We hire out robotic welding cells to fabrication shops, and replace about 400 arms a year. Hirers crash them, snag their cables and move them often, so we want a floor-standing six-axis arc welding robot with a hollow wrist, built for that life.

1. Payload 6 kg at the tool face, torch included, with its centre up to 100 mm beyond the face and 50 mm off its axis. Reach 1.6 m from the turning axis to the wrist centre.
2. A 90° swing at full stretch and full load within 1 s. The base axis turns at least 150° each way.
3. The torch goes round an upright 440 mm pipe in one pass.
4. The wire returns to within ±0.1 mm.
5. Welding at 350 A, 60% duty, in air of 5 to 45 °C, with spatter and grinding dust. No welding current may pass through bearings.
6. The robot carries our 4.8 kg wire feeder (four M8, 110 by 60 mm). Ahead of it, no torch cable may hang outside the arm's outline.
7. It bolts to our pedestals: four M16 on a 220 mm square, top 300 mm wide. Tool face: 68 mm spigot, six M4 on 55 mm, 4 mm pin on a 60 mm circle.
8. At most 180 kg with feeder and torch, and 1.5 m high with the forearm level. It must be craneable.
9. Our cabinet has six 220 V servo drives. The arm unplugs at its base, keeps its positions while unplugged, and is earthed to IEC 60204-1.
10. No axis may damage itself when driven past its limits. Zero is reset on site with hand tools.
11. Price: 9,000 euros with feeder and torch, without cabinet or welding source.
12. The maker is a machine builder with machining, sheet metal, fabrication, gear cutting, printing and painting, and with suppliers for castings, forgings, mouldings, extrusions and electronics.

## Design

**Where the reach comes from**

The wrist centre must get 1.6 m from the base axis, yet the arm may stand only 1.5 m high. I put the shoulder 150 mm forward and 405 mm up, with a lower arm of 650 mm and a forearm axis 180 mm above the elbow and 820 mm long. Stretched, that gives 150 + 650 + √(180² + 820²) = 1,640 mm. A lower arm of 850 with a forearm of 620 reaches as far, but its top would stand at 405 + 850 + 269 = 1,524 mm. The long forearm wins, at 1,324 mm.

The hard load case is the arm held level at full stretch. From my estimates of link masses, the shoulder (J2) carries 9.81 × (24×0.28 + 19.5×0.71 + 9.3×1.28 + 2.4×1.49 + 6×1.67) ≈ 450 N m. The terms are lower arm, elbow with feeder, forearm, head and payload. The elbow (J3) sees about 150 N m.

That sum decides the materials. A kilogram at the elbow costs J2 about 7 N m, so the castings from the elbow outward are A356. Iron would weigh 2.6 times as much. The lower arm and turret are ductile iron, and the base is grey iron, where weight does no harm.

I consider moving the J3 motor down to the shoulder with a linkage. It weighs 3.2 kg, so that saves only 3.2 × 9.81 × 0.65 = 20 N m and adds rods and pivots for hirers to bend. The motor stays on its axis.

**Six drives**

The price rules out special hollow motors and encoders on the output side. I use servos on standard frames, with brakes and absolute encoders, and bought reducers that include the main bearings. Rated torque is motor × ratio × 0.8 for cycloidal units and × 0.7 for strain wave units, or the reducer's rating if lower.

- J1: 4.8 N m × 118 × 0.8 gives 450 N m rated, and the reducer allows 1,225 at peak. The stretched arm has about 70 kg m². Reaching 158°/s in 0.25 s takes 70 × 11 = 770 N m, which leaves room for the rotor. A 90° swing then takes 0.57 + 0.25 = 0.82 s.
- J2: 4.8 × 125 × 0.8 = 480 N m against 450, on a reducer rated 495. This is the thinnest margin in the arm.
- J3: 205 N m against 150, reducer 245.
- J4: 33 N m against 12 with the wrist bent, reducer 53. Its crossed roller bearing carries about 100 N m of tilting. On a 96 mm pitch, and with the weight itself, that amounts to about 2.3 kN, against 25 kN static.
- J5: 18 N m against 12, reducer 22.
- J6: 12 N m against 6 × 9.81 × 0.05 = 3. The tool turns in a separate crossed roller bearing, 60 by 90 mm.

A J1 motor on the axis would block the wires, so it stands 90 mm beside it and drives a 94-tooth gear through a 26-tooth pinion. The tooth force peaks at 710 N, so the pinion gets its own ball bearing, 23 mm from the mesh, which more than halves the load on the motor's bearings.

**350 A through a wrist that turns**

An outside cable loop is what hirers tear off, so the torch cable runs along the J4 axis. The J4 motor therefore sits beside the axis and drives a strain wave unit with a 36 mm bore through a belt. An acetal sleeve with a 32 mm bore and a guide tube 22 mm outside leave a ring 5 mm deep for the wrist's wires, in strands of 4.4 mm.

A J6 motor in line with the tool would block the cable again. Both wrist motors go into the fork's arch instead, with belts down the prongs. J6 enters along the J5 axis and turns the tool through a bevel pair round a 44 mm bore. The price of this layout is coupling: J5 at full speed adds 2,500 rpm to the J6 motor's 4,770. That passes 6,000, so the controller must limit the two together.

The hose pack is 17 mm across. Five leads of 16 mm² share 271 A, the continuous equivalent of 350 A at 60%, or 3.4 A/mm². A grommet in the fork grips the pack, so that it only twists behind and only bends in front. A swivel in the torch mount spares it the turning of J6, which may then run ±360°. A laminate plate and plastic bushes insulate the feeder, and a laminate disc, cupped bushes and a ceramic pin insulate the torch.

**Wires that survive the turning**

Under the base deck the harness makes a turn and a quarter on an acetal floor and then rises through J1. Its 800 mm take 165°, about 206° a metre. Through J4, 155° over 0.55 m makes 280°. The encoder cable must therefore be bought for 360° a metre. If the J1 loop takes a set and stops sharing the twist, the upright stretch could exceed that at one end of travel, so it needs a life test. A conduit climbs the lower arm under clips and a steel guard. Turret, elbow and fork each have their own earth wire, because greased bearings are no earth path.

**Making 400 a year**

Four hundred sets don't repay die-casting tools, and welded links would need jigs, stress relief and the same machining. Sand castings suit the price. They ask for draft of 1.1 to 1.5° on most faces, cores with a way out, and raised pads where a cutter must face them. The lower arm is a cored box with walls of about 12 mm and a window at mid-length that supports the core. The shoulder's reducer and motor seats are bored from one side, so they share an axis.

Flat covers, bracket and motor plates are laser-cut S235. The J1 sleeve and tool flange are turned C45, the J1 gears are case-hardened 16MnCr5, and the cable guides are acetal. Belts, bearings, seals, feeder, collision mount and torch are bought.

**Building it and getting it back to work**

The base takes its sleeve and the J1 reducer first. The turret is lowered on and bolted from below. J1 motor, J2 drive, lower arm, elbow and J4 follow. The arm's harness goes in before the forearm closes the way. Head and wrist are built on a bench, and their wires are fed back to plugs in the elbow. Covers, feeder and torch come last.

A 6 mm pin sets J2 and J3 to zero, and a gauge plate in milled notches sets the others. The plate is of 4 mm steel and comes in the box. For each axis it has two rounded tongues, 6 mm long, set off by as much as the rims they enter: 1 mm at J1, nothing at J4, 4 mm at J5 and 11.5 mm at J6. A lithium cell keeps the encoders' turn counts and comes out with its own hatch. The controller must be on while it is changed, so the cabinet's stop button is pressed first: it drops the contactor in the drives' 220 V, so that the arm can't move. The encoders' 5 V is taken ahead of that contactor and stays on. The manual shows this circuit. With a cabinet that isn't wired so, the arm is switched off and unplugged for the change, and its zeros are set again afterwards.

**Against the brief**

1. Reach: met, 1,640 mm. Payload: to be tested. J2 has only 6% in hand on estimated masses, and wires and hose pack take some of that. The parts must be weighed and the sum redone, also for air of 45 °C; if it fails, J2 needs a stronger drive.
2. Swing: met by calculation, 0.82 s. Base travel: met, ±165°.
3. Pipe: the joint limits allow one pass round 440 mm, with 365° on J6. To be tested.
4. Repeatability: to be tested. The bevel pair's 0.03 mm of backlash is 0.05 mm at the wire. The J1 gears' 0.16 mm is 0.11 mm at full stretch, and the reducers' lost motion, still to be worked out, comes on top.
5. Welding duty, temperature, dust and insulation: to be tested. The hose pack is a wear part.
6. Feeder: met, on four M8 at 110 by 60 mm, with its 4.8 kg in the J2 sum. Cable within the outline: to be tested through the whole J5 travel.
7. Pedestal and tool face: met, with four 18 mm holes on a 220 mm square, a 68 mm spigot, six M4 on 55 mm and a 4 mm pin hole on a 60 mm circle. The foot is 266 mm wide on a top of 300, but the connector box behind it overhangs the pedestal's rear edge by about 70 mm.
8. Mass: 163 kg estimated, to be weighed. Height: met, 1.32 m, or about 1.37 m with an eye bolt in the elbow. Craning: three M10 eye bolt seats, to be tested.
9. 220 V and unplugging at the base: met for power and signals; welding lead, gas and wire come off at the feeder. Battery life and earth continuity: to be tested. The lower arm has no earth wire of its own, though 220 V wires climb it, so the earthing is missed there. It must get a flexible one, tested for bending life, before the first delivery. Its way over J2 or J3, where no hirer can snag it, has to be worked out. The head has none either, but needs none: the 220 V wires end in the fork.
10. Overtravel: missed for J4 and J5, which have software limits only. Each needs a buffered mechanical stop, gentle enough for its strain wave reducer, before any arm goes out on hire. The buffer's travel has to be worked out, since the reducer must stop the motor's rotor too. J6 has no stop either, but the swivel should let it turn on. J1 to J3 have buffered stops 2° past theirs, to be tested, but J1 misses at full speed: ½ × 70 × 2.76² = 270 J on 6 mm of polyurethane means over 44 kN. It needs a buffer with more travel, and those of J2 and J3 must be calculated too. Zero setting: the holes and notches are there, and pin and gauge plate are settled; to be tested.
11. Price: not costed; suppliers' quotes have to be summed before release. Sand castings, standard motor frames, encoders on the motors only and flat laser parts serve it.

A weakness that stays open is sideways flex. I estimate that the stretched torch tip bends about 4 mm during J1's hardest ramp. It matters for moves between seams, and the controller should ramp gently before an arc starts. How soon the tip settles has to be measured, since the swing leaves only 0.18 s of its second.

The model still lacks five things named above: the mechanical stops for J4 and J5, J1's softer buffer, the lower arm's own earth wire, the zero pin with its gauge plate, and the eye bolts.

design.py (build123d, millimetres) builds the pieces and their assembly, and ends with product, the parts list, where each made piece names the folder of its shop programs. Its other words: bodies: what moves as one, the first standing still; joins: how the copies of a body hold; joints: a tree, each at 0 in the pose drawn; couples: gears, screws, belts and cables; order: each copy with the way it comes from, and how far; show: about six seconds of the product at work; stands: false if it is held, hung or bolted down; mounted: what a wall, door or bench holds; yearly: how many are made in a year; spec: the ratings, loads, sizes and flows of such a product; drives: what moves each axis; tools: tool points with their payload; unit: two parts of one bought reducer or screw; harnesses: wires and cables with their ends, holds and runs, cut to length. Part 1 of 5:

FILE: design.py
"""Six-axis arc welding robot with a hollow wrist: 6 kg payload, 1.6 m reach."""

import math
from bisect import bisect
from collections import namedtuple
from functools import cache
from itertools import accumulate

from build123d import *


UP, DOWN = Vector(0, 0, 1), Vector(0, 0, -1)
FRONT, BACK = Vector(1, 0, 0), Vector(-1, 0, 0)
LEFT, RIGHT = Vector(0, 1, 0), Vector(0, -1, 0)  # the robot's own sides: the lower arm is on its right

PITCH = {3: 0.5, 4: 0.7, 5: 0.8, 6: 1, 8: 1.25, 10: 1.5, 16: 2, 25: 1.5}
CAP_HEAD = {3: (5.5, 2.5), 4: (7, 3), 5: (8.5, 4), 6: (10, 5), 8: (13, 6), 10: (16, 8), 16: (24, 14)}  # ISO 4762: head, key
BUTTON_HEAD = {4: (7.6, 2.2, 2.5), 5: (9.5, 2.75, 3), 6: (10.5, 3.3, 4)}  # ISO 7380: head, height, key
CLEARANCE = {3: 3.4, 4: 4.5, 5: 5.5, 6: 6.6, 8: 9, 10: 11}
SLIP, RUN, CORD = 0.03, 0.06, 2  # play of a pilot and of a running fit; cord of the O-rings
FACE_GROOVE = (3, 1.5)  # width and depth for an O-ring in a face: 25% squeeze, 70% fill
SEAL_GRIP, CAP_GRIP, BARB = 0.25, 0.8, 0.6  # oversize of a lip seal's case and of a solid rubber cap; height of a grommet's barb
DRAFT = 1.5
TAPER = math.tan(math.radians(DRAFT))
LEAD_IN = 0.5
SEAL_LEAD, SEAL_LEAD_ANGLE = 1.5, 30  # the cone over which an O-ring enters its bore
NOTCH_WIDTH, NOTCH_DEPTH, ZERO_PIN = 4, 2.2, 6  # for the gauge plate and the pin that set the axes to zero
DRILL_POINT, JIG_POINT = 140, 118

# Holes: mouths, the way out of them, diameter, depth, length of thread, counterbore (diameter, depth), angle of the point.
Holes = namedtuple("Holes", "spots out d depth thread sink point", defaults=(0, None, DRILL_POINT))
# Seat: a stepped bore, as (diameter, depth) from its mouth, and those of its diameters that are H7.
Seat = namedtuple("Seat", "at out steps fits", defaults=((),))
Groove = namedtuple("Groove", "at out d")
Mouth = namedtuple("Mouth", "at out d")
# Notch: a zero mark in a rim; the point where it meets the face, the ways out of the face and out of the rim, and its length.
Notch = namedtuple("Notch", "at out side length")
Bush = namedtuple("Bush", "bore d length collar washer cup", defaults=(0,))  # washer: ISO 7089 bore, outside, thickness; cup: height of a wall round it
Servo = namedtuple("Servo", "side stator brake encoder cap pilot pilot_h pcd screw flange shaft shaft_l")
Cycloid = namedtuple("Cycloid", "flange body carrier length flange_from flange_to pcd screw out_pcd out_screw")
Pulley = namedtuple("Pulley", "teeth bore")
# Bearings inside a unit: their sizes, and where each begins along the unit's axis.
Bearings = namedtuple("Bearings", "bore outside width starts")


def facing(at, out):
    """The plane at a point whose normal is out."""
    across = LEFT if abs(out.X) > 0.9 else FRONT
    return Plane(Vector(at), x_dir=across - out * across.dot(out), z_dir=out)


def polar(radius, angle):
    return radius * math.cos(math.radians(angle)), radius * math.sin(math.radians(angle))


def ring(at, out, pcd, angles, start=0):
    """Points on a bolt circle: so many at even steps, or one at each of the angles."""
    if isinstance(angles, int):
        angles = [start + 360 * k / angles for k in range(angles)]
    return [facing(at, out).from_local_coords(polar(pcd / 2, a)) for a in angles]


def corners(at, size):
    return [Vector(at) + Vector(i * size[0] / 2, j * size[1] / 2) for i in (-1, 1) for j in (-1, 1)]


def both_sides(half):
    """An outline that is symmetric about its first axis, from one half."""
    return half + [(p[0], -p[1], *p[2:]) for p in reversed(half) if p[1]]


# ---- Axes
SHOULDER_X, SHOULDER_Z = 150, 405
ARM_LENGTH = 650
ELBOW_RISE = 180
FOREARM_LENGTH = 820
FLANGE_DROP = 78
SHOULDER = Vector(SHOULDER_X, 0, SHOULDER_Z)
ELBOW = SHOULDER + UP * ARM_LENGTH
ROLL = ELBOW + UP * ELBOW_RISE
WRIST = ROLL + FRONT * FOREARM_LENGTH

# ---- Bought drives: standard frames, with shafts, pilots and case flanges to the robot maker's order
J1_SERVO = Servo(110, 161, 55, 30, 114, 95, 6, 130, 8, 12, 19, 40)
J1_BARREL = [(39, -11), (39, -27, 10), (53, -58, 90), (53, -108, 120), (47, -138, 4), (57, -155, 4)]  # its round stator: radius, z, corner
J2_SERVO = Servo(110, 104, 26, 20, 86, 95, 6, 130, 8, 12, 19, 40)
J3_SERVO = Servo(80, 90, 25, 18, 74, 70, 6, 90, 6, 8, 19, 40)
J4_SERVO = Servo(60, 58, 26, 16, 58, 50, 3, 70, 5, 7, 14, 27)
WRIST_SERVO = Servo(40, 58, 26, 16, 38, 30, 2.5, 46, 3, 5, 8, 20)
J2_CYCLOID = Cycloid(170, 145, 110, 66, 20, 42, 157, 6, 80, 10)  # size 170
J3_CYCLOID = Cycloid(133, 110, 92, 62, 18, 38, 123, 5, 64, 8)  # size 25N
CASE_SCREWS, CARRIER_SCREWS = 16, 9
CASE_START = 180 / CASE_SCREWS
J1_FLANGE, J1_BODY, J1_CARRIER, J1_PCD, J1_OUT_PCD = 222, 182, 150, 204, 118  # size 50C
J1_SEAT_Z, J1_FLANGE_Z, J1_TOP_Z, J1_START = 85, 122, 158, 7.5
MAIN_BEARINGS = {1: Bearings(134, 164, 14, (104, 130)), 2: Bearings(96, 124, 12, (-43, -25)), 3: Bearings(80, 100, 9, (-38, -23)),
                 4: Bearings(84, 108, 12, (8.5,)), 5: Bearings(45, 60, 4, (-13.5,))}
GEAR_MODULE, GEAR_TEETH, PINION_TEETH, BACKLASH = 1.5, 94, 26, 0.08
GEAR_Z, GEAR_WIDTH, GEAR_BORE, GEAR_PCD = 166, 14, 68, 84
PINION_Z, PINION_WIDTH, PINION_LENGTH, PINION_SHANK = 164, 25, 60, 32
PINION_BEARING, PINION_JOURNAL = (35, 62, 14), (35.015, 20)  # ball bearing 6007, and its k5 seat: diameter, length
CIRCLIP_GROOVE, CIRCLIP_THICK, CIRCLIP_Z = (33, 1.6), 1.5, PINION_WIDTH + PINION_BEARING[2]  # DIN 471 on a 35 shaft
KEY_WIDTH, KEY_PROUD, KEY_LENGTH, SHAFT_SOCKET = 6, 2.5, 20, 32  # DIN 6885 key on a 19 shaft
BELT_PITCH, BELT_WIDTH, BELT_BACK, PITCH_LINE = 5, 9, 1.7, 0.57  # HTD 5M
PULLEY_WIDTH, PULLEY_RIM, PULLEY_SCREW, SHAFT_FLAT = 11.5, 1.5, 3, 0.5
GROOVE_DEPTH, GROOVE_FLOOR, GROOVE_FLARE, TOOTH_TIP = 2.16, 1.56, 7, 0.48  # HTD 5M groove: depth, floor radius, flank angle, tip radius
J4_PULLEY, J4_MOTOR_PULLEY, WRIST_PULLEY = Pulley(42, 45), Pulley(28, 14), Pulley(20, 8)
BEVEL_MODULE, BEVEL_PINION, BEVEL_RING, BEVEL_FACE, BEVEL_SHIM = 1.5, 44, 50, 8, 0.5
BEVEL_BACKLASH = 0.03  # of the lapped pair, in all: 0.05 at the wire's tip
STOP_THREAD, BUFFER_D = 16, 36

# ---- Base
FOOT, FOOT_HEIGHT, FOOT_PAD, ANCHOR_SQUARE = 266, 20, 92, 220
DRUM_R, DRUM_TOP, DRUM_BORE = 126, 142, 116
BOX_BACK, BOX_FRONT, BOX_HALF, BOX_TOP, NECK_HALF = -218, -175, 125, 130, 64
LEDGE, LEDGE_THICK = [(BOX_FRONT + 52, NECK_HALF - 6), (BOX_FRONT - 6, BOX_HALF - 7)], 10  # the gussets between the tops of box and neck
NECK_RIB = (-145, -133, NECK_HALF + 5)  # back, front, reach
DECK_UNDER, DECK_TOP = 70, 88
PLATE_GAUGE, PLATE_Z = 4, 65
CONDUIT_D, HARNESS_D, CLIP_SPAN, CLIP_EAR, CLIP_RISE = 21, 17, 38, 3, 12.5
BASE_SEAT = Seat((0, 0, DECK_TOP), UP, [(J1_CARRIER, DECK_TOP - J1_SEAT_Z), (61, 7), (55, 18)], (J1_CARRIER, 55))
WIPER = (234, 242, 4)
WIPER_SEAT = Seat((0, 0, DRUM_TOP), UP, [WIPER[1:]], (WIPER[1],))
BASE_NOTCH = Notch(Vector(0, DRUM_R, DRUM_TOP), UP, LEFT, 8)
GREASE_WAY, GREASE_Z = Vector(*polar(1, 60)), 76.5  # between the carrier's screws
BASE_GREASE = Holes([GREASE_WAY * (DRUM_R + 1) + UP * GREASE_Z], GREASE_WAY, 10, 93, 15, point=JIG_POINT)  # inlet under the J1 reducer
BASE_GREASE_RISER = Holes([GREASE_WAY * 35 + UP * J1_SEAT_Z], UP, 5, J1_SEAT_Z - GREASE_Z)
BASE_SPOT = Seat((0, 0, DECK_UNDER - 2), DOWN, [(140, 2)])
BASE_GROOVE = Groove(UP * J1_SEAT_Z, UP, 82)
ANCHORS = Holes(ring((0, 0, 0), DOWN, ANCHOR_SQUARE * math.sqrt(2), 4, 45), DOWN, 18, FOOT_HEIGHT)  # for M16
BASE_BOLTS = Holes(ring((0, 0, DECK_UNDER), DOWN, J1_OUT_PCD, CARRIER_SCREWS), DOWN, 11, 22)
BASE_ACCESS = Holes(ring((0, 0, DECK_UNDER), DOWN, J1_PCD, 8, J1_START), DOWN, 19, 14)
BASE_PLATE_TAPS = Holes([Vector(BOX_BACK, y, PLATE_Z + z) for y in (-115, 115) for z in (-50, 0, 50)], BACK, 5, 14, 11)
HARNESS_CLIP, HARNESS_ANGLE = Vector(-93, -18, DECK_UNDER - 24), -40  # it leads the harness into its loop round J1
BASE_CLIP_TAPS = Holes(ring(HARNESS_CLIP, UP, CLIP_SPAN, 2, HARNESS_ANGLE + 90), DOWN, 5, 14, 11)
RIB_ANGLES, RIB_FOOT, LOOP_FLOOR = range(-120, 180, 45), 8, (230, 3)
LOOP_FLOOR_TAPS = Holes(ring(UP * RIB_FOOT, UP, 216, RIB_ANGLES[::2]), DOWN, 4, 12, 9)
J1_STOP_TAP = Holes([Vector(-148, 0, BOX_TOP)], UP, STOP_THREAD, 32, 28)
BASE_EARTH_TAP, BASE_BOND_TAPS = [Holes([Vector(-170, y, 106) for y in row], BACK, 4, 11, 9) for row in ([-24], [-8, 8, 24])]  # one for each conductor
SOCKET_Y, SOCKET_WINDOW, SOCKET_HOLES, SOCKET_GRID = -30, (36, 64), (32, 83), (5, 8, 6, 7)  # size 10B panel socket
BOARD_Y, BOARD_SIZE, BOARD_HOLES, BOARD_THICK, STANDOFF = 52, (100, 92), (90, 82), 1.6, 10
D_SUB_Y, D_SUB_WINDOW, D_SUB_POCKET, D_SUB_PANEL, D_SUB_POSTS = 82, (10, 42), (15, 57), 1.5, 47  # D-sub 25, mounted from behind
BATTERY_Y, BATTERY_HOLES, BATTERY_WINDOW, HATCH, HATCH_HOLES = -88, 70, (34, 82), (42, 106), 95
CELL_D, CELL_LENGTH, CELL_ROOM, CELL_RISE = 26.2, 50, 52, 16  # IEC size C
EARTH, LUG_THICK, LOCK_WASHER = (-60, -38), 0.8, 1.2

# ---- Turret
TURRET_Z, SKIRT_R, SKIRT_TOP = 144, 127, 190
J1_MOTOR_ANGLE, J1_MOTOR_Z = 150, 232
J1_MOTOR = Vector(*polar(GEAR_MODULE * (GEAR_TEETH + PINION_TEETH) / 2, J1_MOTOR_ANGLE), J1_MOTOR_Z)
CHEEK_R = 88  # to house the flange of the reducer
CHEEK_FACE, CHEEK_BACK, J2_MOTOR_Y, J2_OUTPUT_Y = -80, -22, -4, -82
# Seen from the side, cheek, ridge, pedestal and stop tab have one outline: x, z, radius.
TURRET_SIDE = [(SHOULDER_X, SHOULDER_Z, CHEEK_R + 1.5), (24, 352, -34), (42, 246, 50), (-4, 161, 8), (128, 149, -4), (136, 137, 4), (152, 137, 4), (142, 352, 91)]
TURRET_FRONT = [(0, 157), (100, 160), (100, 500), (CHEEK_FACE, 500), (CHEEK_FACE, 276), (-100, 276), (-100, 160)]  # their underside and the cheek's face: y, z
CHEEK_FOOT, CHEEK_CONE = 316, 44  # where it leaves the pedestal; the slope from its rim to the motor's seat
CABLE_BOX = [(-128, 170, 7), (27, 170, 7), (11, 257, 7), (-145, 243, 7)]  # x, z, corner
CABLE_BOX_Y, COVER_GAUGE = -128, 2
# Pedestal sections: z, x of back and front, y of right and left side at the back, and at the front, radius of the shoulder under the J2 motor.
PEDESTAL = [(156, -14, 166, -92, 88, -26, 52, 58), (212, -14, 187, -88, 69, -44, 48, 58), (268, -14, 209, -79, 57, -67, 45, 58), (324, -14, 231, -72, 48, -98, 42, 58)]
SHOULDER_TOP = [PEDESTAL[-1], (333, -14, 231, -72, 45, -98, 40, 52), (341, -14, 228, -72, 38, -98, 34, 44), (346, -14, 222, -72, 28, -98, 25, 34)]
SHOULDER_SETBACK = 22
PEDESTAL_ROOM = [(205, 3, 170, -68, 58, -26, 38, 46), (250, 12, 188, -64, 48, -40, 35, 46), (288, 52, 203, -56, 40, -52, 33, 46), (311, 84, 212, -52, 36, -52, 32, 46)]
# The scoop under the arm's hub, from its floor outward: y, and x, z and radius of its corners.
SCOOP = [(-41, [(88, 258, 8), (134, 252, 8), (116, 286, 8), (100, 283, 8)]), (-47, [(82, 255, 14), (144, 247, 14), (120, 292, 14), (96, 286, 14)]),
         (-90, [(58, 244, 20), (176, 234, 20), (130, 293, 20), (84, 282, 20)])]
SCOOP_WALL, MOTOR_POCKET = 10, 28
J2_STOP_R, J2_STOP_ANGLE = 104, -60
TURRET_SEAT = Seat((0, 0, TURRET_Z), DOWN, [(J1_BODY, 16), (152, 44), (70, 52), (58, 58)], (J1_BODY, 70))
J1_MOTOR_SEAT = Seat(J1_MOTOR, UP, [(J1_SERVO.pilot, 8)], (J1_SERVO.pilot,))
PINION_SEAT = Seat(J1_MOTOR + DOWN * 24, UP, [(PINION_BEARING[1], 22)], (PINION_BEARING[1],))  # the outer ring floats in it: the motor locates the shaft
J2_CASE_Y = J2_OUTPUT_Y + J2_CYCLOID.flange_to
CHEEK_SEAT = Seat(SHOULDER + LEFT * CHEEK_FACE, RIGHT,
                  [(J2_CYCLOID.flange + 1, J2_CASE_Y - CHEEK_FACE), (J2_CYCLOID.body, 52), (113, 66), (J2_SERVO.pilot, J2_MOTOR_Y - CHEEK_FACE)],
                  (J2_CYCLOID.body, J2_SERVO.pilot))
J1_MOTOR_MOUTH, J2_MOTOR_MOUTH = Mouth(J1_MOTOR, UP, J1_SERVO.pilot), Mouth(SHOULDER + LEFT * J2_MOTOR_Y, LEFT, J2_SERVO.pilot)
TURRET_NOTCH = Notch(Vector(0, SKIRT_R, TURRET_Z), DOWN, LEFT, 8)
J2_ZERO, J3_ZERO = Vector(-78, 0, -52), Vector(-32, 0, -82)  # where the zero pin passes the lower arm, from each axis
TURRET_ZERO = Holes([SHOULDER + J2_ZERO + LEFT * CHEEK_FACE], RIGHT, ZERO_PIN, 12)
TURRET_BOND_TAP = Holes([Vector(105, 58, 250)], LEFT, 4, 11, 9)
TURRET_TAPS = Holes(ring((0, 0, TURRET_Z), DOWN, J1_PCD, 8, J1_START), DOWN, 10, 26, 21)
J1_MOTOR_TAPS = Holes(ring(J1_MOTOR, UP, J1_SERVO.pcd, 4, J1_MOTOR_ANGLE + 45), UP, 8, 19, 15)
CHEEK_TAPS = Holes(ring(SHOULDER + LEFT * J2_CASE_Y, RIGHT, J2_CYCLOID.pcd, CASE_SCREWS, CASE_START), RIGHT, 6, 18, 15)
J2_MOTOR_TAPS = Holes(ring(SHOULDER + LEFT * J2_MOTOR_Y, LEFT, J2_SERVO.pcd, 4, 45), LEFT, 8, 19, 15)
TURRET_COVER_TAPS = Holes([Vector(x, CABLE_BOX_Y, z) for x, z in ((-118, 181), (14, 181), (2, 245), (-132, 233))], RIGHT, 4, 11, 8)
J2_STOP_TAP = Holes(ring(SHOULDER + LEFT * CHEEK_FACE, RIGHT, 2 * J2_STOP_R, [J2_STOP_ANGLE]), RIGHT, STOP_THREAD, 32, 28)
TURRET_GLAND = Holes([Vector(23, -107, 223)], Vector(*polar(1, -DRAFT)), 25, 26, 13)
EYE_BOLT_TAPS = Holes([Vector(96, y, 208) for y in (-122, 122)], UP, 10, 24, 23)
TURRET_GROMMET = Holes([Vector(55, 60, 240)], LEFT, 22, 32)
RELIEF_WAY = Vector(*polar(1, 45))
TURRET_GREASE = Holes([RELIEF_WAY * SKIRT_R + UP * 174], RELIEF_WAY, 8, 54, 12)  # outlet beside the J1 gears
CHEEK_GREASE = Holes([SHOULDER + RIGHT * 27 + UP * (CHEEK_R + 1)], Vector(0, *polar(1, 100)), 8, 36, 12)  # outlet on the motor's side of the J2 reducer

# ---- Lower arm, about the J2 axis
HUB_R, TOP_HUB_R, J3_OUTPUT_Y, ARM_OUTSIDE, WAIST = 80, 56, -74, -156, 38
ARM_SIDE = [(0, 0, HUB_R), (WAIST + 250, 180, -250), (WAIST + 400, 510, -400), (0, ARM_LENGTH, TOP_HUB_R), (-WAIST - 400, 510, -400), (-WAIST - 250, 180, -250)]
ARM_BOW = [(-82, -95), (-82, 70, 40), (-125, 170, 150), (-123, 485, 300), (-106, 573, 25), (-75, 591, 10), (-75, 720),
           (-104, 720), (ARM_OUTSIDE, 523, 380), (ARM_OUTSIDE, 130, 150), (-103, -95)]  # y, z, corner
# The arm is a cored box: a round back stands on its inner side, and the hollow runs from one hub's recess to the other's.
ARM_BACK = [(60, -66, 35), (112, -66, 35), (175, -87, 12), (585, -87, 12)]  # z, y at which its flanks meet, radius of its crest
ARM_HOLLOW = [(0, -105, 8), (-25, -133, 6), (-25, -144, 6), (25, -144, 6), (25, -133, 6)]  # x, y, corner: walls of 12
ARM_HOLLOW_BOW = [(-100, 70), (-100, 625), (-118, 625), (-145, 519, 370), (-145, 135, 140), (-130, 70)]  # y, z, corner
CORE_WINDOW, WINDOW_PAD = 20, (60, 3)  # the window holds the core at mid-length
HUB_RECESS = [(0, 0, 68), (0, 88, 27)]  # x, z, radius
HUB_FLOOR, TOP_HUB_FLOOR, HUB_CAP_D = -104, -100, 116
GUARD_Z, CLIP_Y, CLIP_Z = 318, ARM_OUTSIDE - 2, (233, 407)
GUARD_TOP, GUARD_WEB, GUARD_SLANT, GUARD_HIGH, GUARD_LOW, GUARD_END, GUARD_BEND = -203, 38, 65, 94, 56, -135, 5
J3_STOP_R, J3_STOP_Y = 87, -66
J2_LUG_Y = (-105, -83)
J2_FRONT_LUG = [(0, 55), (52, 62), (80, 83, 3), (76, 93, 5), (0, 100)]  # x, z, corner
J2_REAR_LUG = [(0, -68), (-89, -66, 2), (-87, -50, 10), (-72, -15), (0, -10)]
J2_CRADLE = Seat(ring(LEFT * J2_OUTPUT_Y, RIGHT, 2 * J2_STOP_R, [J2_STOP_ANGLE - 71])[0], LEFT, [(BUFFER_D + 4, 24)])  # takes the buffer squarely
ARM_SEAT = Seat((0, J2_OUTPUT_Y + 3, 0), LEFT, [(J2_CYCLOID.carrier, 3)], (J2_CYCLOID.carrier,))
ARM_TOP_SEAT = Seat((0, J3_OUTPUT_Y + 3, ARM_LENGTH), LEFT, [(J3_CYCLOID.carrier, 3)], (J3_CYCLOID.carrier,))
ARM_GROOVES = [Groove(Vector(0, y, z), LEFT, 40) for y, z in ((J2_OUTPUT_Y, 0), (J3_OUTPUT_Y, ARM_LENGTH))]
HUB_SPOT = Seat((0, HUB_FLOOR - 2, 0), RIGHT, [(HUB_CAP_D + 2, 2)])
TOP_HUB_SPOT = Seat((0, TOP_HUB_FLOOR - 2, ARM_LENGTH), RIGHT, [(80, 2)])
ARM_BOLTS = Holes(ring((0, HUB_FLOOR, 0), RIGHT, J2_CYCLOID.out_pcd, CARRIER_SCREWS), RIGHT, 11, 29, sink=(18, 11))
ARM_TOP_BOLTS = Holes(ring((0, TOP_HUB_FLOOR, ARM_LENGTH), RIGHT, J3_CYCLOID.out_pcd, CARRIER_SCREWS), RIGHT, 9, 33)
HUB_CAP_TAPS = Holes(ring((0, HUB_FLOOR, 0), RIGHT, 104, 3, 100), RIGHT, 4, 11, 8)
CLIP_TAPS = Holes([Vector(x * CLIP_SPAN / 2, CLIP_Y, z) for z in CLIP_Z for x in (-1, 1)], RIGHT, 5, 17, 11)
GUARD_TAPS = [Holes([way * (WAIST + 1) + Vector(0, -143, GUARD_Z + z) for z in (-18, 18)], way, 5, 12, 9.5, point=JIG_POINT) for way in (FRONT, BACK)]
J3_STOP_TAP = Holes([Vector(0, J3_STOP_Y, ARM_LENGTH - J3_STOP_R)], LEFT, STOP_THREAD, 32, 28)
ARM_GREASE = Holes([LEFT * HUB_FLOOR, Vector(0, TOP_HUB_FLOOR, ARM_LENGTH)], RIGHT, 8, 28, 12)  # on the output side of J2 and J3
ARM_ZEROS = Holes([J2_ZERO + LEFT * J2_LUG_Y[0]], RIGHT, ZERO_PIN, 24), Holes([UP * ARM_LENGTH + J3_ZERO + RIGHT * 145], RIGHT, ZERO_PIN, 48)
ARM_FIXTURE_SINKS = Holes([Vector(p.X, y, p.Z) for holes, y in ((ARM_BOLTS, J2_OUTPUT_Y), (ARM_TOP_BOLTS, J3_OUTPUT_Y)) for p in holes.spots[::3]],
                          LEFT, 16, 4, point=JIG_POINT)  # for the screws that hold both hubs while the pilots are cut

# ---- Elbow, about the J3 axis
J3_CASE_Y, J3_MOTOR_Y = J3_OUTPUT_Y + J3_CYCLOID.flange_to, 18
STRUT_R, STRUT_HEEL = 68, 30  # round the hub; the slope of its foot toward the motor
STRUT = [(0, 0, STRUT_R + 0.5), (35, -62, 6), (176, 138, 12), (56, 134, 12), (63, 90, -5), (-29, 86, 6), (-55, 70, -18)]  # x, z, radius
STRUT_RIB = [(84, -24, 25), (190, 118, 25)]  # the flange that widens its front: x, z, radius
STRUT_RIB_EDGE = [(0, -30), (13, -30), (22, 28), (38, 34, 3), (27, 60, 10), (38, 126), (38, 150), (0, 150)]  # y, z, corner
STRUT_FLARE = [(-32, [(103, 68, 14), (160, 128, 8), (66, 128, 8)]), (-54, [(112, 136, 12), (152, 152, 6), (76, 152, 6)])]  # under the barrel: y; x, z, radius
STRUT_POCKET = [(82, 34, 7), (127, 94, 7), (100, 94, 7)]
BARREL_BACK, BARREL_FRONT, BARREL_WALL, PAD_Z = 30, 188, 6, 100
# Barrel sections: x, reach below and above the J4 axis, to the right and to the left, fullness.
BARREL = [(BARREL_BACK, 60, 85, 73, 108, 3), (48, 63, 84, 73, 108, 3), (66, 66, 83, 73, 108, 3), (84, 69, 81, 73, 108, 3), (104, 70, 78, 72, 108, 2.9),
          (125, 71, 74, 71, 107, 2.8), (146, 70, 71, 70, 105, 2.65), (166, 68, 68, 68, 103, 2.5)]
J4_CASE_X, J4_OUTPUT_X, J4_CASE, J4_PCD, J4_PULLEY_X = 178, 208, 112, 100, 160
J4_BORE, J4_CASE_LENGTH, J4_TAP = 36, 22, 8  # size 32
J4_CENTRES, J4_PLATE_X, J4_PLATE_GAUGE, J4_SLOT = 64, 138, 5, (-8, 38)
GLAND_TILT = 30
# The horn that takes the conduit swells out of the barrel: how far at even steps down its right side, which way, and its share in each section.
HORN = [0] * 11 + [1, 3, 10, 23, 42, 52, 52, 46, 31, 9, 1, 0, 0, 0]
HORN_WAY, HORN_SHARE = Vector(0, *polar(1, 224)), (1, 1.05, 0.95, 0.5, 0.14, 0, 0, 0)
GLAND_WAY = Vector(0, *polar(1, -90 - GLAND_TILT))
# Sections of a J3 stop lug: y, x of its inner and outer side, z of its striking face and of its back.
J3_LUG = [(-30, 68, 90, 4.5, 32), (-60, 70, 89, 6, 19)]
J3_LUG_ROOT = [(0, 40, 94, 1, 38), (-32, 42, 93, 2, 37)]  # carries the rear lug
ELBOW_SEAT = Seat((0, J3_CASE_Y, 0), RIGHT, [(J3_CYCLOID.body, 12), (96, 26), (J3_SERVO.pilot, J3_MOTOR_Y - J3_CASE_Y)], (J3_CYCLOID.body, J3_SERVO.pilot))
J3_MOTOR_MOUTH = Mouth(LEFT * J3_MOTOR_Y, LEFT, J3_SERVO.pilot)
J4_SEAT = Seat((BARREL_FRONT, 0, ELBOW_RISE), FRONT, [(J4_CASE, BARREL_FRONT - J4_CASE_X), (84, 24)], (J4_CASE,))
J4_SPOT = Seat((166, 0, ELBOW_RISE), BACK, [(110, 2)])
ELBOW_ZERO = Holes([J3_ZERO + LEFT * (J3_CASE_Y + 4)], RIGHT, ZERO_PIN, 12)
ELBOW_NOTCH = Notch(Vector(BARREL_FRONT, 0, ELBOW_RISE + 62), FRONT, UP, 7)
ELBOW_EYE_TAP = Holes([Vector(72, -14, 266)], Vector(0, *polar(1, 90 + DRAFT)), 10, 23, 19)  # the robot hangs upright from an eye bolt here
ELBOW_CLIP_TAP = Holes([Vector(48, -14, 245)], BACK, 4, 11, 9)
ELBOW_BOND_TAP = Holes([Vector(0, J3_MOTOR_Y, 47)], LEFT, 4, 11, 9)
BELT_PAD_Y = 111
BELT_PORT = Holes([Vector(150, BELT_PAD_Y, ELBOW_RISE + 23)], LEFT, 25, 25, 13)  # to guide the J4 belt on and to sound its tension
BELT_DRAW_HOLE = Holes([Vector(J4_PLATE_X - J4_PLATE_GAUGE / 2, BELT_PAD_Y, ELBOW_RISE)], LEFT, 3.4, 13)
BELT_DRAW_TAP = Holes([Vector(30.5, 0, J4_PLATE_GAUGE / 2)], FRONT, 3, 8, 7)  # in the edge of the motor plate
# Three strands cross J4, each gripped by itself: the wrist's motor wires, and its two encoder cables.
STRAND_D, STRAND_PCD, LOOP_CLIP_BAND = 4.4, 6.6, 1
LOOP_CLIP_EYES = [Vector(0, drop, STRAND_D / 2 + LOOP_CLIP_BAND + 0.5) for drop in (21, 15.5, 10)]
STRAND_HOLES = ring((0, 0, 0), UP, STRAND_PCD, (270, 150, 30))  # in the fork's grommet
ELBOW_TAPS = Holes(ring((0, J3_CASE_Y, 0), RIGHT, J3_CYCLOID.pcd, CASE_SCREWS, CASE_START), RIGHT, 5, 15, 12)
J3_MOTOR_TAPS = Holes(ring((0, J3_MOTOR_Y, 0), LEFT, J3_SERVO.pcd, 4, 45), LEFT, 6, 17, 14)
J4_BOLTS = Holes(ring((J4_CASE_X, 0, ELBOW_RISE), FRONT, J4_PCD, 8, 22.5), FRONT, 5.5, 13)
J4_PLATE_TAPS = Holes([Vector(J4_PLATE_X, J4_CENTRES + J4_SLOT[0], ELBOW_RISE + k * J4_SLOT[1]) for k in (-1, 1)], BACK, 5, 16, 13)
ELBOW_COVER_TAPS = Holes([Vector(BARREL_BACK, y, ELBOW_RISE + z) for y, z in ((-50, 62), (12, 76), (78, 61), (36, -50), (-42, -43))], BACK, 4, 13, 10)
ELBOW_PAD_TAPS = Holes([Vector(x, y, PAD_Z) for x in (-28, -15) for y in (-22, 2)], UP, 6, 17, 14)
ELBOW_SIDE_TAPS = Holes([Vector(140, -71, ELBOW_RISE + z) for z in (-8, 26)], RIGHT, 8, 12, 9)
STRUT_BOSSES = [(Vector(-10, -36, 80), 8), (Vector(122, -44, 96), 8)]  # face, radius
STRUT_TAP = Holes([STRUT_BOSSES[0][0]], RIGHT, 6, 12, 9)  # for a clip of the user's
ELBOW_GLAND = Holes([Vector(51, -88, 114)], GLAND_WAY, 25, 26, 12)
ELBOW_GROMMET = Holes([Vector(96, 50, 107)], DOWN, 16, 16)
ELBOW_GREASE = Holes([RIGHT * 16 + DOWN * STRUT_R], DOWN, 8, 23, 12)  # inlet on the motor's side of the J3 reducer
ELBOW_COVER_DEPTH = 13
ELBOW_COVER_DOME = [(0, 0), (5, 0.6), (9.5, 2.6), (ELBOW_COVER_DEPTH, 7)]
ELBOW_COVER_RECESS = [(-2, 15), (ELBOW_COVER_DEPTH - 4, 18)]
ELBOW_COVER_HOLES = Holes([spot + BACK * ELBOW_COVER_DEPTH for spot in ELBOW_COVER_TAPS.spots], BACK, 4.5, 14, sink=(8, 5))
TORCH_CABLE_HOLE = Holes([Vector(BARREL_BACK - ELBOW_COVER_DEPTH, 0, ELBOW_RISE)], BACK, 25, 6)
BRACKET_GAUGE, BRACKET_FRONT, BRACKET_TONGUE, BRACKET_HALF = 5, -7, 32, 51
BRACKET_CHEEK = [(-168, 30), (-134, 66), (-108, 66), (-37, 26)]  # x, drop below the bracket's top
TIE_HOLE = (-16, 24)
CHEEK_HOLE = (-146, 27, 7)  # x, drop, diameter: for the tie of the welding supplies
FEEDER_X, FEEDER_HOLES, FEEDER_FOOT = -102, (110, 60), 6
FEEDER_PLATE = (132, 82, 4)
BRACKET_Z = ELBOW.Z + PAD_Z + BRACKET_GAUGE
FEEDER = Vector(ELBOW.X + FEEDER_X, 0, BRACKET_Z + FEEDER_PLATE[2])

# ---- Forearm
TUBE_FLATS, TUBE_BORE, TUBE_FLANGE, FLANGE_THICK, TUBE_PCD = 80, 66, 124, 13, 106
TUBE_ANGLES = [a + half for half in (0, 180) for a in (35, 65, 115, 145)]
EXTENSION_LENGTH, TUBE_LENGTH, SPIGOT, SPIGOT_LENGTH = 112, 210, 76, 3
FORK_FLANGE, FORK_PCD, COLLAR_R = 114, 101, 45
GUIDE_TUBE, GUIDE_FLOAT = (20, 22, 520), 3.5  # bore, outside, length; room at its end for play and a grommet's barb
GUIDE_FLANGE, GUIDE_HUB, GUIDE_STOP, GUIDE_WINDOW, GUIDE_HOLE = 2, 20, 2, 16, 20
GUIDE_KEY = (21.8, 6)  # diameter and height of the collar that keys the ring in the fork's grommet pocket
EXTENSION_SEAT = Seat((0, 0, EXTENSION_LENGTH), UP, [(SPIGOT, SPIGOT_LENGTH + 1)], (SPIGOT,))
EXTENSION_BOLTS, TUBE_BOLTS = [Holes(ring((0, 0, 0), DOWN, TUBE_PCD, TUBE_ANGLES), DOWN, CLEARANCE[d], FLANGE_THICK + 1) for d in (6, 8)]
EXTENSION_TAPS = Holes(ring((0, 0, EXTENSION_LENGTH), UP, TUBE_PCD, TUBE_ANGLES), UP, 8, FLANGE_THICK + 5, FLANGE_THICK + 3)  # the bit for the M6 screws behind passes them
DOWEL, DOWEL_SLOT, FORK_DOWEL_ANGLE = (5, 12), 2, 22.5  # one clocks each flange
REAR_DOWEL = Holes([Vector(0, TUBE_PCD / 2, 0)], DOWN, DOWEL[0], 8)
EXTENSION_DOWEL = Holes([Vector(0, TUBE_PCD / 2, EXTENSION_LENGTH)], UP, DOWEL[0], 8)
TUBE_DOWEL = Holes(ring((0, 0, TUBE_LENGTH), UP, FORK_PCD, [FORK_DOWEL_ANGLE]), UP, DOWEL[0], 8)
EXTENSION_NOTCH = Notch(Vector(0, TUBE_FLANGE / 2, 0), DOWN, LEFT, 8)
TUBE_FRONT_BOLTS = Holes(ring((0, 0, TUBE_LENGTH), UP, FORK_PCD, 8), UP, 5.5, FLANGE_THICK + 1)

# ---- Wrist, about its centre
FORK_BACK = J4_OUTPUT_X + EXTENSION_LENGTH + TUBE_LENGTH - FOREARM_LENGTH
ARCH = [(0, 0, 52), (-190, 8, 80), (-252, 55, 32), (-264, 4, 20), (-200, -40, -50), (-195, -190, -200)]  # x, z, radius
# Between the prongs the arch's underside rises close round the J5 motor, so that the torch's hoses swing up early: x, z, corner
ARCH_UNDERSIDE = [(-215, 17), (-200, 17, 10), (-187, 23.5, 10), (-141, 23.5, 10), (-129, 41, 15), (-122, 100)]
PRONG_IN, WEB_Y, RIM_Y, COVER_Y, RIM_WIDTH, COVER_WALL = 54, 60, 70, 85, 9.5, 3.5
WRIST_FLANGE, WRIST_BODY, WRIST_OUTPUT, WRIST_OUTPUT_Y, WRIST_PCD, WRIST_OUT_PCD = 83, 70, 50, 43, 77, 27  # size 17
J5_MARK = FRONT.rotate(Axis.Y, -60)
J5_CENTRES, J5_SLOPE, J6_CENTRES, J6_SLOPE = 175, 16.5, 237.5, 13.5
J5_MOTOR = Vector(-polar(J5_CENTRES, J5_SLOPE)[0], WEB_Y, polar(J5_CENTRES, J5_SLOPE)[1])
J6_MOTOR = Vector(-polar(J6_CENTRES, J6_SLOPE)[0], -WEB_Y, polar(J6_CENTRES, J6_SLOPE)[1])
WRIST_SIDES = ((LEFT, J5_MOTOR), (RIGHT, J6_MOTOR))
MOTOR_WINDOW, WRIST_SLOT, WRIST_PULLEY_Y, WRIST_PLATE_GAUGE = 44, 31, 68.5, 3
RIM_LIP, GASKET_Y, GASKET_GAUGE = 3.8, RIM_Y - 1, 1.5  # the cover stops on the lip and squeezes the foam by a third
PULLEY_RELIEF = Seat(RIGHT * (COVER_Y - COVER_WALL), LEFT, [(42, 0.5)])
COVER_SPOTS = [(46.5, 0), (-20, 51.5), (-95, 67.3), (-172, 80.3), (-271, 73.5), (-262, -10.3), (-195, 15), (-116, -0.5), (-40, -33.5)]
FORK_SEAT = Seat((FORK_BACK, 0, 0), BACK, [(SPIGOT, SPIGOT_LENGTH + GUIDE_FLANGE + 0.2)], (SPIGOT,))
PRONG_SEATS = [Seat(way * WEB_Y, way, [(WRIST_BODY, 11)], (WRIST_BODY,)) for way, _ in WRIST_SIDES]
FORK_TAPS = Holes(ring((FORK_BACK, 0, 0), BACK, FORK_PCD, 8), BACK, 5, 17, 14)
FORK_DOWEL = Holes(ring((FORK_BACK, 0, 0), BACK, FORK_PCD, [-FORK_DOWEL_ANGLE]), BACK, DOWEL[0], 8)
FORK_BOND_TAP = Holes([Vector(-255, WEB_Y, 8)], LEFT, 4, 11, 9)
FORK_NOTCH = Notch(Vector(0, RIM_Y, 0) + J5_MARK * ARCH[0][2], LEFT, J5_MARK, RIM_Y - PRONG_IN + 0.5)
PRONG_TAPS = [Holes(ring(way * WEB_Y, way, WRIST_PCD, 8, 22.5), way, 3, 9, 7.5) for way, _ in WRIST_SIDES]
WRIST_PLATE_TAPS = [Holes([motor + FRONT * k * WRIST_SLOT for k in (-1, 1)], way, 4, 14, 12) for way, motor in WRIST_SIDES]
WRIST_COVER_TAPS = [Holes([Vector(x, way.Y * RIM_Y, z) for x, z in COVER_SPOTS], way, 4, 12, 9.5) for way, _ in WRIST_SIDES]
WRIST_COVER_HOLES = [Holes([Vector(x, way.Y * COVER_Y, z) for x, z in COVER_SPOTS], way, 4.5, 16, sink=(8, 7)) for way, _ in WRIST_SIDES]
FORK_GROMMET_SPOT = Seat(Vector(FORK_BACK, 0, 26.5), BACK, [(22, 14.5)])
FORK_GROMMET = Holes([FORK_GROMMET_SPOT.at + FRONT * FORK_GROMMET_SPOT.steps[0][1]], BACK, 16, 20)  # the wrist motors' plugs pass it
HEAD_R, HEAD_BOTTOM, HEAD_HALF, HEAD_CHEEK_R, HEAD_GAP = 51, -64, 52, 48, (-24.5, 33)
HOLLOW, TOOL_SPIGOT, TOOL_PCD, RING_PCD = 44, 68, 55, 52  # tool face: 68 h7, six M4 on 55
J6_BEARING, J5_BEARING, J6_SEAL, HEAD_CAP = (60, 90, 13), (70, 85, 7), (68, 78, 4), 37
EAR_PCD, EAR_R, EAR_ANGLES, BEARING_COVER = 108, 7, (30, 150, 210, 330), 6
BEARING_PROUD = 0.1  # the outer ring stands out of the head, so that the cover clamps it; flange sealant fills the gap
HEAD_FOOT = HEAD_BOTTOM + BEARING_PROUD
HEAD_SEAT = Seat((0, 0, HEAD_FOOT), DOWN, [(J6_BEARING[1], J6_BEARING[2] - BEARING_PROUD), (80, 35.5), (72, 38.5), (HOLLOW + 4, 46)], (J6_BEARING[1],))
J5_BEARING_SEAT = J5_BEARING[1] - 0.03  # N7
J5_ABUTMENT, J5_FLOAT = 75, 0.3  # a collar on the right prong stands behind the bearing's inner ring and keeps it in the head
J5_ABUTMENT_Y = HEAD_HALF + J5_FLOAT
HEAD_GEAR_SEAT = Seat(RIGHT * HEAD_HALF, RIGHT, [(J5_BEARING_SEAT, J5_BEARING[2]), (81, J5_BEARING[2] + 1), (72, 23), (HEAD_CAP, 29)], (J5_BEARING_SEAT, HEAD_CAP))
HEAD_DRIVE_SEAT = Seat(LEFT * HEAD_HALF, LEFT, [(72, 7.5), (WRIST_OUTPUT, HEAD_HALF - WRIST_OUTPUT_Y)], (WRIST_OUTPUT,))
HEAD_SPOT = Seat(LEFT * HEAD_GAP[1], RIGHT, [(36, 2)])
HEAD_GREASE = [Holes([way * (HEAD_R + 2.5) + DOWN * 39], way, 6, 18, 16) for way in (FRONT, BACK)]
HEAD_NOTCH = Notch(LEFT * HEAD_HALF + J5_MARK * HEAD_CHEEK_R, LEFT, J5_MARK, 8)
SPINDLE_CORD, SPINDLE_GROOVE, SPINDLE_GROOVE_Z = 1.78, (50.6, 2), -23.2  # a quad ring; diameter and width of its groove: 12% squeeze
HEAD_BOLTS = Holes(ring(LEFT * WRIST_OUTPUT_Y, LEFT, WRIST_OUT_PCD, 6), LEFT, 4.5, 11)
HEAD_TAPS = Holes(ring((0, 0, HEAD_FOOT), DOWN, EAR_PCD, EAR_ANGLES), DOWN, 4, 12, 9.5)

# ---- Torch
DISC_D, DISC_THICK, DISC_LIP, DISC_SKIRT = 79, 4, 5, 2
MOUNT_D, MOUNT_LENGTH, BOOT_LENGTH, HOLDER_LENGTH = 75, 50, 42, 53
NECK_D, NECK_STRAIGHT, NECK_BEND_R, NECK_ANGLE, NECK_END = 12, 26, 80, 24, 56
INSULATOR_LENGTH, NOZZLE_LENGTH, TIP_LENGTH = 24, 32, 26
NECK_THREAD, NOZZLE_THREAD, TIP_THREAD, NECK_CORE = (10, 12), (13, 8), (6, 8), (9, 22)  # diameter and length
INSULATOR_NOSE = (7.4, 10)  # bore and outside
MOUNT_SPIGOT, MOUNT_GRIP, MOUNT_SCREW_Z, MOUNT_INLET, NECK_SHANK = 68, 5, -8, 24, 58
TOOL_BUSH, FEEDER_BUSH = Bush(4.2, 6, 8, 12, (4.3, 9, 0.8), 9), Bush(8.4, 11, 8, 17, (8.4, 16, 1.6))
BUSH_COLLAR, CUP_BORE = 2, 9.5
TOOL_PIN, PIN_PLAY, TOOL_PIN_AT = (4, 14), 0.01, Vector(*polar(30, 105))
MOUNT_WAYS = [Vector(*polar(1, a)) for a in (60, 180, 300)]
NECK_Z = -MOUNT_LENGTH - BOOT_LENGTH - HOLDER_LENGTH
NECK_SCREW_Z = NECK_Z + HOLDER_LENGTH - 6
NECK_WAY = DOWN.rotate(Axis.Y, NECK_ANGLE)
NECK_TIP = Vector(-NECK_BEND_R, 0, NECK_Z - NECK_STRAIGHT) + FRONT.rotate(Axis.Y, NECK_ANGLE) * NECK_BEND_R + NECK_WAY * NECK_END

# ---- Turned pieces as (radius, z) from the bottom up, and the holes of small pieces
J1_SLEEVE_OUTSIDE = [(27, 0), (27.54, 1), (27.54, 11), (30, 11), (30, 15), (27.5, 15), (27.5, 130), (26.5, 133)]
J1_SLEEVE_INSIDE = [(25.5, 0), (24, 1.5), (24, 131.5), (25.5, 133)]
J1_LINER_OUTSIDE = [(23.9, -2), (23.9, 112), (24.04, 113), (24.04, 133), (26.5, 133), (26.5, 136)]
J1_LINER_BORE, CABLE_LIP = 43, 2  # the lip is the round of each edge that a cable runs over
GUIDE_RING_OUTSIDE = [(14, -GUIDE_HUB), (15, 1 - GUIDE_HUB), (15, 0), (SPIGOT / 2 + 0.04, 0), (SPIGOT / 2 + 0.04, GUIDE_FLANGE)]
GUIDE_RING_INSIDE = [(13, -GUIDE_HUB), (GUIDE_TUBE[1] / 2 + 0.25, 5 - GUIDE_HUB), (GUIDE_TUBE[1] / 2 + 0.25, -GUIDE_STOP), (GUIDE_HOLE / 2, -GUIDE_STOP)]
J4_COLLAR, J4_COLLAR_ROOM = 1.8, 2  # the sleeve's collar and its room behind the extension's spigot: only the flanges take the screws' load
J4_SLEEVE_OUTSIDE = [(37.9, 0), (37.9, J4_COLLAR), (17.5, J4_COLLAR), (17.5, 61.8), (17.3, 62)]
J4_SLEEVE_INSIDE = [(16, 0), (16, 61.2), (16.8, 62)]
SPINDLE_TUBE, SPIGOT_HEIGHT = 47.5, FLANGE_DROP + HEAD_BOTTOM
TOOL_FLANGE_OUTSIDE = [(33.5, 0), (TOOL_SPIGOT / 2 - 0.01, 0.5), (TOOL_SPIGOT / 2 - 0.01, SPIGOT_HEIGHT), (30.005, SPIGOT_HEIGHT), (30.005, 26.3), (29.5, 26.8),
                       (SPINDLE_TUBE / 2 - 0.015, 26.8), (SPINDLE_TUBE / 2 - 0.015, 56.5), (23.25, 57)]
TOOL_FLANGE_INSIDE = [(HOLLOW / 2 + 0.5, 0), (HOLLOW / 2, 0.5), (HOLLOW / 2, 56.5), (HOLLOW / 2 + 0.5, 57)]
BEAD_GROOVE = (44.8, 5, 8)  # diameter, from and to, in the tool flange's bore
CABLE_BUSH_Z, CABLE_BUSH_BORE = 1, 42
CABLE_BUSH_OUTSIDE = [(21.6, 0), (21.95, 1), (21.95, 4.8), (22.3, 5.8), (22.3, 6.55), (21.95, 6.9), (21.95, 56), (SPINDLE_TUBE / 2, 56), (SPINDLE_TUBE / 2, 58)]
CABLE_BUSH_SLITS, CABLE_BUSH_SLIT = 8, (4, 19)
DISC_OUTSIDE = [(DISC_D / 2, -DISC_SKIRT), (DISC_D / 2, DISC_THICK + DISC_LIP - 0.5), (DISC_D / 2 - 0.5, DISC_THICK + DISC_LIP)]
DISC_PILOT = [(MOUNT_D / 2 + 0.5, -DISC_SKIRT), (MOUNT_D / 2 + 0.02, 0.5 - DISC_SKIRT), (MOUNT_D / 2 + 0.02, 0)]  # centres the mount
DISC_INSIDE = [(HOLLOW / 2, 0), (HOLLOW / 2, DISC_THICK), (TOOL_SPIGOT / 2 + 0.02, DISC_THICK), (TOOL_SPIGOT / 2 + 0.02, DISC_THICK + DISC_LIP - 0.5),
               (TOOL_SPIGOT / 2 + 0.5, DISC_THICK + DISC_LIP)]
KEYWAY_DEPTH, KEYWAY_LENGTH, PINION_SCREW_SEAT, INPUT_GRIP, SHAFT_TAP, CARRIER_TAP, SET_SCREW_Z = 2.8, 24, 13, 26, 18, 18, 6.5
KEYWAY_RELIEF = (25, 3)  # diameter and width of the groove into which the pinion's keyway is slotted
WRIST_FLANGE_THICK, BEVEL_WEB, SOCKET_FLANGE, SOCKET_INSERT = 6, 8, 4, 10
GLAND_THREAD, GLAND_LENGTH = 10, 16
HOSE_PACK_D, HOSE_D, WELD_LEADS, WELD_AMPS = 17, 5, 5, 271  # the whole pack; gas hose and wire conduit; 350 A at 60% duty
FEED_LINE, FEEDER_OUTLET, FEEDER_SOCKET = ROLL.Z - FEEDER.Z, 84, Vector(36, 30, 40)
GEAR_HOLES = Holes(ring((0, 0, GEAR_WIDTH), UP, GEAR_PCD, 6), UP, 5.5, GEAR_WIDTH + 1)

TOOL_TAPS = Holes(ring((0, 0, 0), DOWN, TOOL_PCD, 6, 30), DOWN, 4, 12, 9.5)
TOOL_DOWEL = Holes([TOOL_PIN_AT], DOWN, TOOL_PIN[0], 8)  # H7
RING_HOLES = Holes(ring((0, 0, 0), DOWN, RING_PCD, 6), DOWN, 3.4, 28, sink=(6, 3.5))
SEAL_SEAT = Seat((0, 0, 0), DOWN, [(J6_SEAL[1], J6_SEAL[2]), (75, BEARING_COVER)], (J6_SEAL[1],))
BEARING_COVER_HOLES = Holes(ring((0, 0, 0), DOWN, EAR_PCD, EAR_ANGLES), DOWN, 4.5, BEARING_COVER + 0.5)
DISC_HOLES = Holes(ring((0, 0, 0), DOWN, TOOL_PCD, 6, 30), DOWN, TOOL_BUSH.d + 0.2, DISC_THICK + 1)
DISC_DOWEL = TOOL_DOWEL._replace(d=TOOL_PIN[0] - 0.05, depth=DISC_THICK + 1.5)  # grips the pin, which slips into both flanges
DISC_NOTCH = Notch(Vector(0, DISC_D / 2, DISC_THICK + DISC_LIP), UP, LEFT, 7)
BEARING_COVER_NOTCH = Notch(LEFT * HEAD_R, DOWN, LEFT, BEARING_COVER + 0.2)
FEEDER_BOLTS = Holes(corners((FEEDER_X, 0, 0), FEEDER_HOLES), UP, FEEDER_BUSH.d + 0.2, BRACKET_GAUGE + 1)
JACK_HOLES = Holes(ring((D_SUB_Y, 0, D_SUB_PANEL), UP, D_SUB_POSTS, 2, 90), UP, 3.2, D_SUB_PANEL + 0.2)
SOCKET_TAPS = Holes(corners((SOCKET_Y, 0, 0), SOCKET_HOLES), DOWN, 4, 7, 6)
STANDOFF_HOLES = Holes(corners((BOARD_Y, 0, 0), BOARD_HOLES), DOWN, 4.2, 5)
HATCH_TAPS = Holes(ring((BATTERY_Y, 0, 0), DOWN, HATCH_HOLES, 2, 90), DOWN, 4, 7, 6)
HATCH_BOLTS = Holes(ring((0, 0, 0), DOWN, HATCH_HOLES, 2, 90), DOWN, 4.5, PLATE_GAUGE + 1)
BATTERY_TAPS = Holes(ring((0, 0, PLATE_GAUGE), UP, BATTERY_HOLES, 2, 90), UP, 3, 7, 6)
EARTH_TAP = Holes([Vector(*EARTH, PLATE_GAUGE)], UP, 4, 7, 6)

# ---- Screws: standard, thread, length
# Cap screws are of class 12.9; those that clamp insulation are set to 1.5 N m (tool) and 8 N m (feeder).
CAP, BUTTON, GRUB = "ISO4762", "ISO7380", "ISO4026"
SCREWS = {
    "J1 carrier screw": (CAP, 10, 30), "J1 case screw": (CAP, 10, 40), "Centre gear screw": (CAP, 5, 25), "J1 pinion screw": (CAP, 6, 30),
    "J1 motor screw": (CAP, 8, 25), "J2 motor screw": (CAP, 8, 25), "J2 case screw": (CAP, 6, 35), "J2 carrier screw": (CAP, 10, 25),
    "Input gear screw": (CAP, 6, 40), "J3 case screw": (CAP, 5, 30), "J3 carrier screw": (CAP, 8, 40), "J3 motor screw": (CAP, 6, 20),
    "J4 case screw": (CAP, 5, 16), "J4 motor screw": (CAP, 5, 12), "J4 plate screw": (CAP, 5, 16), "J4 set screw": (GRUB, PULLEY_SCREW, 8),
    "Pulley set screw": (GRUB, PULLEY_SCREW, 8), "Extension screw": (CAP, 6, 20), "Tube screw": (CAP, 8, 25), "Fork screw": (CAP, 5, 25),
    "J5 case screw": (CAP, 3, 12), "J6 case screw": (CAP, 3, 12), "J5 motor screw": (CAP, 3, 8), "J6 motor screw": (CAP, 3, 8),
    "J5 plate screw": (CAP, 4, 10), "J6 plate screw": (CAP, 4, 10), "Head screw": (CAP, 4, 14), "Bevel pinion screw": (CAP, 4, 14),
    "Bevel ring screw": (CAP, 3, 30), "Bearing cover screw": (BUTTON, 4, 14), "Left cover screw": (CAP, 4, 16), "Right cover screw": (CAP, 4, 16),
    "Elbow cover screw": (CAP, 4, 16), "Turret cover screw": (BUTTON, 4, 10), "Hub cap screw": (BUTTON, 4, 8), "Guard screw": (BUTTON, 5, 10),
    "Arm clip screw": (BUTTON, 5, 12), "Base clip screw": (BUTTON, 5, 12), "Connector plate screw": (BUTTON, 5, 12), "Socket screw": (CAP, 4, 8),
    "Board screw": (CAP, 3, 6), "Battery screw": (CAP, 3, 6), "Earth screw": (BUTTON, 4, 6), "Bracket screw": (BUTTON, 6, 16),
    "Hatch screw": (BUTTON, 4, 8), "Base earth screw": (BUTTON, 4, 8), "Stop screw": (CAP, STOP_THREAD, 25), "Wrist grease plug": (GRUB, 6, 8),
    "Feeder screw": (CAP, 8, 30), "Tool screw": (CAP, 4, 20), "Mount screw": (BUTTON, 4, 8), "Neck screw": (GRUB, 4, 10), "Grease plug": (GRUB, 8, 8),
    "Base grease plug": (GRUB, 10, 10), "Bond screw": (BUTTON, 4, 8), "Loop clip screw": (BUTTON, 4, 10), "Belt draw screw": (CAP, 3, 20),
    "Loop floor screw": (BUTTON, 4, 10),
}


# ======== Sketches and features that many pieces share


def outline(points, plane=Plane.XY):
    """A polygon; a third number rounds that corner."""
    area = sum(a[0] * b[1] - b[0] * a[1] for a, b in zip(points, points[1:] + points[:1]))
    with BuildSketch(plane) as sketch:
        Polygon(*[p[:2] for p in (points if area > 0 else points[::-1])], align=None)
        for x, y, radius in (p for p in points if len(p) > 2):
            fillet(sketch.vertices().sort_by_distance((x, y, 0))[0], radius)
    return sketch.sketch


def wrap(circles, plane=Plane.XY, inset=0):
    """The outline of a band laid anticlockwise round circles (x, y, radius); a negative radius is a hollow."""
    circles = [(Vector(x, y), r - inset) for x, y, r in circles]
    spans = []
    for (a, ra), (b, rb) in zip(circles, circles[1:] + circles[:1]):
        normal = (b - a).normalized().rotate(Axis.Z, -math.degrees(math.acos((ra - rb) / (b - a).length)))
        spans.append((a + normal * ra, b + normal * rb))
    with BuildSketch(plane) as sketch:
        with BuildLine():
            for (a, b), (c, _) in zip(spans, spans[1:] + spans[:1]):
                Line(a, b)
                TangentArc(b, c, tangent=b - a)
        make_face()
    return sketch.sketch


def oblong(x0, x1, y0, y1, radius):
    return [(x0, y0, radius), (x1, y0, radius), (x1, y1, radius), (x0, y1, radius)]


def turned(profile, at=(0, 0, 0), out=UP, mode=Mode.ADD):
    """Revolves (radius, height) points about the line through at along out."""
    plane = facing(at, out)
    revolve(outline(profile, Plane(plane.origin, x_dir=plane.x_dir, z_dir=-plane.y_dir)), Axis(at, out), mode=mode)


def tube(bore, outside, start, end, at=(0, 0, 0), out=UP, mode=Mode.ADD):
    turned([(bore / 2, start), (outside / 2, start), (outside / 2, end), (bore / 2, end)], at, out, mode)


def drafted(sketch, way, height, edge=0, draft=DRAFT):
    """A boss that rises from a sketch with draft, its far edge rounded."""
    face = sketch.face()
    plane = facing(way * face.center().dot(way), face.normal_at())
    with BuildPart() as boss:
        extrude(plane.to_local_coords(face), height, taper=draft)
        if edge:
            fillet(boss.faces().sort_by(Axis.Z)[-1].edges(), edge)
        if boss.part.center().Z * plane.z_dir.dot(way) < 0:
            mirror(about=Plane.XY, mode=Mode.REPLACE)
    return plane * boss.part


def drill(*patterns):
    for holes in patterns:
        r = (holes.d - PITCH[holes.d] if holes.thread else holes.d) / 2
        mouth, step = holes.sink or (holes.d, holes.thread)
        wall = [(mouth / 2, 1), (mouth / 2, -step), (r, -step)] if step else [(r, 1)]
        with BuildPart() as hole:
            turned([(0, 1), *wall, (r, -holes.depth), (0, -holes.depth - r / math.tan(math.radians(holes.point / 2)))])
        with Locations(*[facing(spot, holes.out).location for spot in holes.spots]):
            add(hole.part, mode=Mode.SUBTRACT)


def bore(*seats):
    for seat in seats:
        profile, top = [(0, 0)], 0
        for d, depth in seat.steps:
            profile += [(d / 2 + LEAD_IN, -top), (d / 2, -top - LEAD_IN)] if d in seat.fits else [(d / 2, -top)]
            profile.append((d / 2, -depth))
            top = depth
        turned(profile + [(0, -top)], seat.at, seat.out, Mode.SUBTRACT)


def face_grooves(*grooves):
    width, depth = FACE_GROOVE
    for groove in grooves:
        tube(groove.d - width, groove.d + width, -depth, 0, groove.at, groove.out, Mode.SUBTRACT)


def seal_leads(*mouths):
    flare = SEAL_LEAD * math.tan(math.radians(SEAL_LEAD_ANGLE))
    for mouth in mouths:
        turned([(0, 0), (mouth.d / 2 + flare, 0), (mouth.d / 2 - flare, -2 * SEAL_LEAD), (0, -2 * SEAL_LEAD)], mouth.at, mouth.out, Mode.SUBTRACT)


def zero_notch(notch):
    with BuildSketch(Plane(notch.at + notch.side * NOTCH_WIDTH, x_dir=notch.side, z_dir=notch.out)) as slot:
        SlotOverall(2 * (NOTCH_WIDTH + NOTCH_DEPTH), NOTCH_WIDTH)
    extrude(slot.sketch, notch.length, dir=-notch.out, mode=Mode.SUBTRACT)


def pierce(pcd, angles, d, start, end, first=0):
    """A ring of plain holes along Z."""
    with Locations(*ring((0, 0, (start + end) / 2), UP, pcd, angles, first)):
        Cylinder(d / 2, abs(end - start), mode=Mode.SUBTRACT)


def barrel_section(x, below, above, right, left, fullness, inset, horn=0):
    """A full oval round the J4 axis, of two halves that lean in from the parting."""
    mid, half, edges = ELBOW_RISE + (above - below) / 2, (above + below) / 2 - inset, []
    steps = len(HORN) - 1
    for reach in (inset - right, left - inset):
        lean = TAPER * abs(reach)
        turns = [k * math.pi / 400 for k in range(401)]
        rise = [math.sin(t) ** (2 / fullness) if 0 < k < 400 else 0 for k, t in enumerate(turns)]
        fine = [Vector(x, reach * r, mid + (half - lean * r) * math.copysign(abs(math.cos(t)) ** (2 / fullness), math.cos(t))) for t, r in zip(turns, rise)]
        run = [0, *accumulate((b - a).length for a, b in zip(fine, fine[1:]))]
        spots = [(bisect(run, s := run[-1] * k / steps) - 1, s) for k in range(1, steps)]
        points = [fine[0], *(fine[i] + (fine[i + 1] - fine[i]) * ((s - run[i]) / (run[i + 1] - run[i])) for i, s in spots), fine[-1]]
        points = [p + HORN_WAY * swell * horn * (reach < 0) for p, swell in zip(points, HORN)]
        ways = [Vector(0, way * reach, -lean).normalized() * (run[-1] / steps) for way in (1, -1)]
        edges.append(Edge.make_spline(points, ways, parameters=list(range(steps + 1)), scale=False))
    return Face(Wire(edges))


def pedestal_section(z, back, front, back_right, back_left, front_right, front_left, shoulder):
    """A wedge, whose front corner on the motor's side is the round shoulder."""
    return outline([(back, back_right, 9), (front, front_right, 9), (front, 4), (front - SHOULDER_SETBACK, front_left, shoulder), (back, back_left, 9)],
                   Plane.XY.offset(z))
